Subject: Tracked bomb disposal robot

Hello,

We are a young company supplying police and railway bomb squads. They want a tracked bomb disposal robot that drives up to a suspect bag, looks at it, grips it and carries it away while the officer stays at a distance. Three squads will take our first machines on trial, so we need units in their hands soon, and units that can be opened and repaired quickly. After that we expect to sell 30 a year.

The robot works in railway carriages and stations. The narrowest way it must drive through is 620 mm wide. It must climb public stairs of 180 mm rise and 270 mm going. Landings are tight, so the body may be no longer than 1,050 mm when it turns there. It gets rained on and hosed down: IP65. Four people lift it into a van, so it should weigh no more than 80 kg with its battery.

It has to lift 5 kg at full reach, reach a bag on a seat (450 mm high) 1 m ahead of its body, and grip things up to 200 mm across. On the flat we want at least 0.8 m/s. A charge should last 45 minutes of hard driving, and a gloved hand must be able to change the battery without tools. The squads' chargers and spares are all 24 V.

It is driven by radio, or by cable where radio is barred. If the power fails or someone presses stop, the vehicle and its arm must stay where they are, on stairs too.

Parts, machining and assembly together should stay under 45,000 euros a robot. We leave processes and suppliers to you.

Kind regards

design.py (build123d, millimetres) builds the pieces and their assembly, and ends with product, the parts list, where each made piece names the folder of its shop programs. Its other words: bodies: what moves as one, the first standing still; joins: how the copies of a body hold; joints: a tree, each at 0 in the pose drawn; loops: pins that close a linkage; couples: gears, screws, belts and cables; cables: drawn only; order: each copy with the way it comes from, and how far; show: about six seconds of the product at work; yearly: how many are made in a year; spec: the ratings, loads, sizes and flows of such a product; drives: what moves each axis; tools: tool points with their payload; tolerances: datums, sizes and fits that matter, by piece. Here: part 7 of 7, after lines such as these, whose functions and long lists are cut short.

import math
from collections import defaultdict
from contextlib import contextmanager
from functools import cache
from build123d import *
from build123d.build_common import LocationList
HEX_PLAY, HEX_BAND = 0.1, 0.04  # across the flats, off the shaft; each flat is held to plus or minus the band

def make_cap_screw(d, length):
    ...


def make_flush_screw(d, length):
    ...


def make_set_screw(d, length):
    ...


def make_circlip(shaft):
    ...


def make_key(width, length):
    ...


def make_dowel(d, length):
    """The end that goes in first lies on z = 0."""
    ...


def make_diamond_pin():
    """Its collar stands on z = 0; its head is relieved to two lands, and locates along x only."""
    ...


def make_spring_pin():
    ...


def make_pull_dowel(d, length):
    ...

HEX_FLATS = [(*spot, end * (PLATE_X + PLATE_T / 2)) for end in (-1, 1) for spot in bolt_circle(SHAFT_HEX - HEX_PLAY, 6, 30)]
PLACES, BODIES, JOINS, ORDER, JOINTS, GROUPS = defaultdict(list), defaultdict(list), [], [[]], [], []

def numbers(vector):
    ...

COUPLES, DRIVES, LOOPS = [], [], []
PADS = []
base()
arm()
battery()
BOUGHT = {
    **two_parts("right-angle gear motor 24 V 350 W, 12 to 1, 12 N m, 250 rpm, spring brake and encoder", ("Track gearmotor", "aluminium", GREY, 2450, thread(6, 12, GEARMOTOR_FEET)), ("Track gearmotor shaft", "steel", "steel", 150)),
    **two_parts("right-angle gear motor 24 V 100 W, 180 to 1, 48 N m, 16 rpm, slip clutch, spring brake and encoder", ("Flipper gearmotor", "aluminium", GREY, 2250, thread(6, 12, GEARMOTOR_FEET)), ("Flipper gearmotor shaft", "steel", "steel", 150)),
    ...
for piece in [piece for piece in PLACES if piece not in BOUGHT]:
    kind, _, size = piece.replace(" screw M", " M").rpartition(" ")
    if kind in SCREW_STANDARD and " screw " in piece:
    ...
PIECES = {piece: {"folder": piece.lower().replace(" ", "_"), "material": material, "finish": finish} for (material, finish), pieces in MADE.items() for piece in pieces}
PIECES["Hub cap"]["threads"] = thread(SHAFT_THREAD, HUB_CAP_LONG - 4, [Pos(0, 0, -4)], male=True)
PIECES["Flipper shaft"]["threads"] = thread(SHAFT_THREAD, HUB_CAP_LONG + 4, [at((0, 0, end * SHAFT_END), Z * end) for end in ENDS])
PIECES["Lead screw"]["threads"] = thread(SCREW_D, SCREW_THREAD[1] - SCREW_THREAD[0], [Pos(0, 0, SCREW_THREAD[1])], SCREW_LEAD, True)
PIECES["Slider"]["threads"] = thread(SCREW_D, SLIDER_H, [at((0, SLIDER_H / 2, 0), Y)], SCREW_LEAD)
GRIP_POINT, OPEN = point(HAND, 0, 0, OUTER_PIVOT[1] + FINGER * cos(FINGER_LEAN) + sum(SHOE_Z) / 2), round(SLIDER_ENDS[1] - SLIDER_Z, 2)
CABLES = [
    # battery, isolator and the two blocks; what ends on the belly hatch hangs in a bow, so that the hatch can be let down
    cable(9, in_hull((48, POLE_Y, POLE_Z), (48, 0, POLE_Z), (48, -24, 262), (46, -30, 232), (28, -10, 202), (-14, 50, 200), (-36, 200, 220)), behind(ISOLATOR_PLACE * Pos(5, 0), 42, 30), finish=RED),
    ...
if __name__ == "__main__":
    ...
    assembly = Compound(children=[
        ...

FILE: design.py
        *[place * make_cap_screw(5, 12) for place in PLACES["Cap screw M5x12"]],  # Cap screw M5x12
        *[place * make_cap_screw(5, 16) for place in PLACES["Cap screw M5x16"]],  # Cap screw M5x16
        *[place * make_cap_screw(5, 20) for place in PLACES["Cap screw M5x20"]],  # Cap screw M5x20
        *[place * make_cap_screw(5, 25) for place in PLACES["Cap screw M5x25"]],  # Cap screw M5x25
        *[place * make_cap_screw(5, 8) for place in PLACES["Cap screw M5x8"]],  # Cap screw M5x8
        *[place * make_cap_screw(5, 80) for place in PLACES["Cap screw M5x80"]],  # Cap screw M5x80
        *[place * make_cap_screw(6, 14) for place in PLACES["Cap screw M6x14"]],  # Cap screw M6x14
        *[place * make_cap_screw(6, 16) for place in PLACES["Cap screw M6x16"]],  # Cap screw M6x16
        *[place * make_cap_screw(6, 25) for place in PLACES["Cap screw M6x25"]],  # Cap screw M6x25
        *[place * make_cap_screw(6, 55) for place in PLACES["Cap screw M6x55"]],  # Cap screw M6x55
        *[place * make_cap_screw(8, 16) for place in PLACES["Cap screw M8x16"]],  # Cap screw M8x16
        *[place * make_cap_screw(8, 20) for place in PLACES["Cap screw M8x20"]],  # Cap screw M8x20
        *[place * make_circlip(12) for place in PLACES["Circlip 12"]],  # Circlip 12
        PLACES["Circlip 14"][0] * make_circlip(14),  # Circlip 14-1
        *[place * make_circlip(20) for place in PLACES["Circlip 20"]],  # Circlip 20
        *[place * make_circlip(25) for place in PLACES["Circlip 25"]],  # Circlip 25
        *[place * make_circlip(40) for place in PLACES["Circlip 40"]],  # Circlip 40
        *[place * make_circlip(45) for place in PLACES["Circlip 45"]],  # Circlip 45
        *[place * make_circlip(6) for place in PLACES["Circlip 6"]],  # Circlip 6
        *[place * make_diamond_pin() for place in PLACES["Diamond pin"]],  # Diamond pin
        *[place * make_spring_pin() for place in PLACES["Spring pin"]],  # Spring pin
        PLACES["Dowel 4x12"][0] * make_dowel(4, 12),  # Dowel 4x12-1
        *[place * make_dowel(5, 20) for place in PLACES["Dowel 5x20"]],  # Dowel 5x20
        *[place * make_dowel(6, 20) for place in PLACES["Dowel 6x20"]],  # Dowel 6x20
        *[place * make_pull_dowel(6, 24) for place in PLACES["Dowel 6x24"]],  # Dowel 6x24
        *[place * make_flush_screw(3, 10) for place in PLACES["Flush screw M3x10"]],  # Flush screw M3x10
        *[place * make_flush_screw(4, 12) for place in PLACES["Flush screw M4x12"]],  # Flush screw M4x12
        *[place * make_flush_screw(4, 16) for place in PLACES["Flush screw M4x16"]],  # Flush screw M4x16
        *[place * make_flush_screw(6, 25) for place in PLACES["Flush screw M6x25"]],  # Flush screw M6x25
        *[place * make_flush_screw(8, 16) for place in PLACES["Flush screw M8x16"]],  # Flush screw M8x16
        PLACES["Key 2x8"][0] * make_key(2, 8),  # Key 2x8-1
        PLACES["Key 4x10"][0] * make_key(4, 10),  # Key 4x10-1
        PLACES["Key 4x16"][0] * make_key(4, 16),  # Key 4x16-1
        PLACES["Key 5x18"][0] * make_key(5, 18),  # Key 5x18-1
        *[place * make_key(6, 18) for place in PLACES["Key 6x18"]],  # Key 6x18
        *[place * make_key(6, 36) for place in PLACES["Key 6x36"]],  # Key 6x36
        *[place * make_key(6, 56) for place in PLACES["Key 6x56"]],  # Key 6x56
        *[place * make_key(8, 28) for place in PLACES["Key 8x28"]],  # Key 8x28
        *[place * make_key(8, 36) for place in PLACES["Key 8x36"]],  # Key 8x36
        PLACES["Set screw M4x5"][0] * make_set_screw(4, 5),  # Set screw M4x5-1
        PLACES["Set screw M8x20"][0] * make_set_screw(8, 20),  # Set screw M8x20-1
    ])

product = {
    "name": "Tracked bomb disposal robot",
    "yearly": 30,
    "pieces": {**PIECES, **BOUGHT},
    "bodies": dict(BODIES),
    "joins": JOINS,
    "joints": JOINTS,
    "loops": LOOPS,
    "couples": COUPLES,
    "drives": DRIVES,
    "tools": [{"on": PADS[0], "at": numbers(GRIP_POINT), "payload_kg": 5}],  # at full reach; to the side, the controller shortens the reach on a slope
    "cables": CABLES,
    "tolerances": {"Flipper shaft": {"features": [{"at": numbers(spot), "place": HEX_BAND} for spot in HEX_FLATS]},
                   # these pairs are screwed up first, their dowel holes are reamed through both, and they stay together
                   "together": [["Wrist shaft", "Upper link"], *[[beam, side] for beam in ("Drive beam", "Motor beam") for side in ("Hull side", "Left hull side")]]},
    "order": ORDER[0],
    "show": [
        {"move": {"front flippers": 55, "rear flippers": -35, "left track": 180, "right track": 180}, "seconds": 1.2},
        {"move": {"turret": 30, "shoulder": 25, "elbow": 45, "wrist pitch": 65, "gripper": OPEN}, "seconds": 1.6},
        {"move": {"wrist roll": 90, "gripper": 0}, "seconds": 1},
        {"move": {"turret": -40, "shoulder": -20, "elbow": 30, "wrist pitch": 20}, "seconds": 1.4},
        {"move": {"turret": 0, "shoulder": 0, "elbow": 0, "wrist pitch": 0, "wrist roll": 0, "front flippers": 0, "rear flippers": 0}, "seconds": 1.2}],
    "spec": {"grams": 80000, "volts": 24, "ip": 65}}
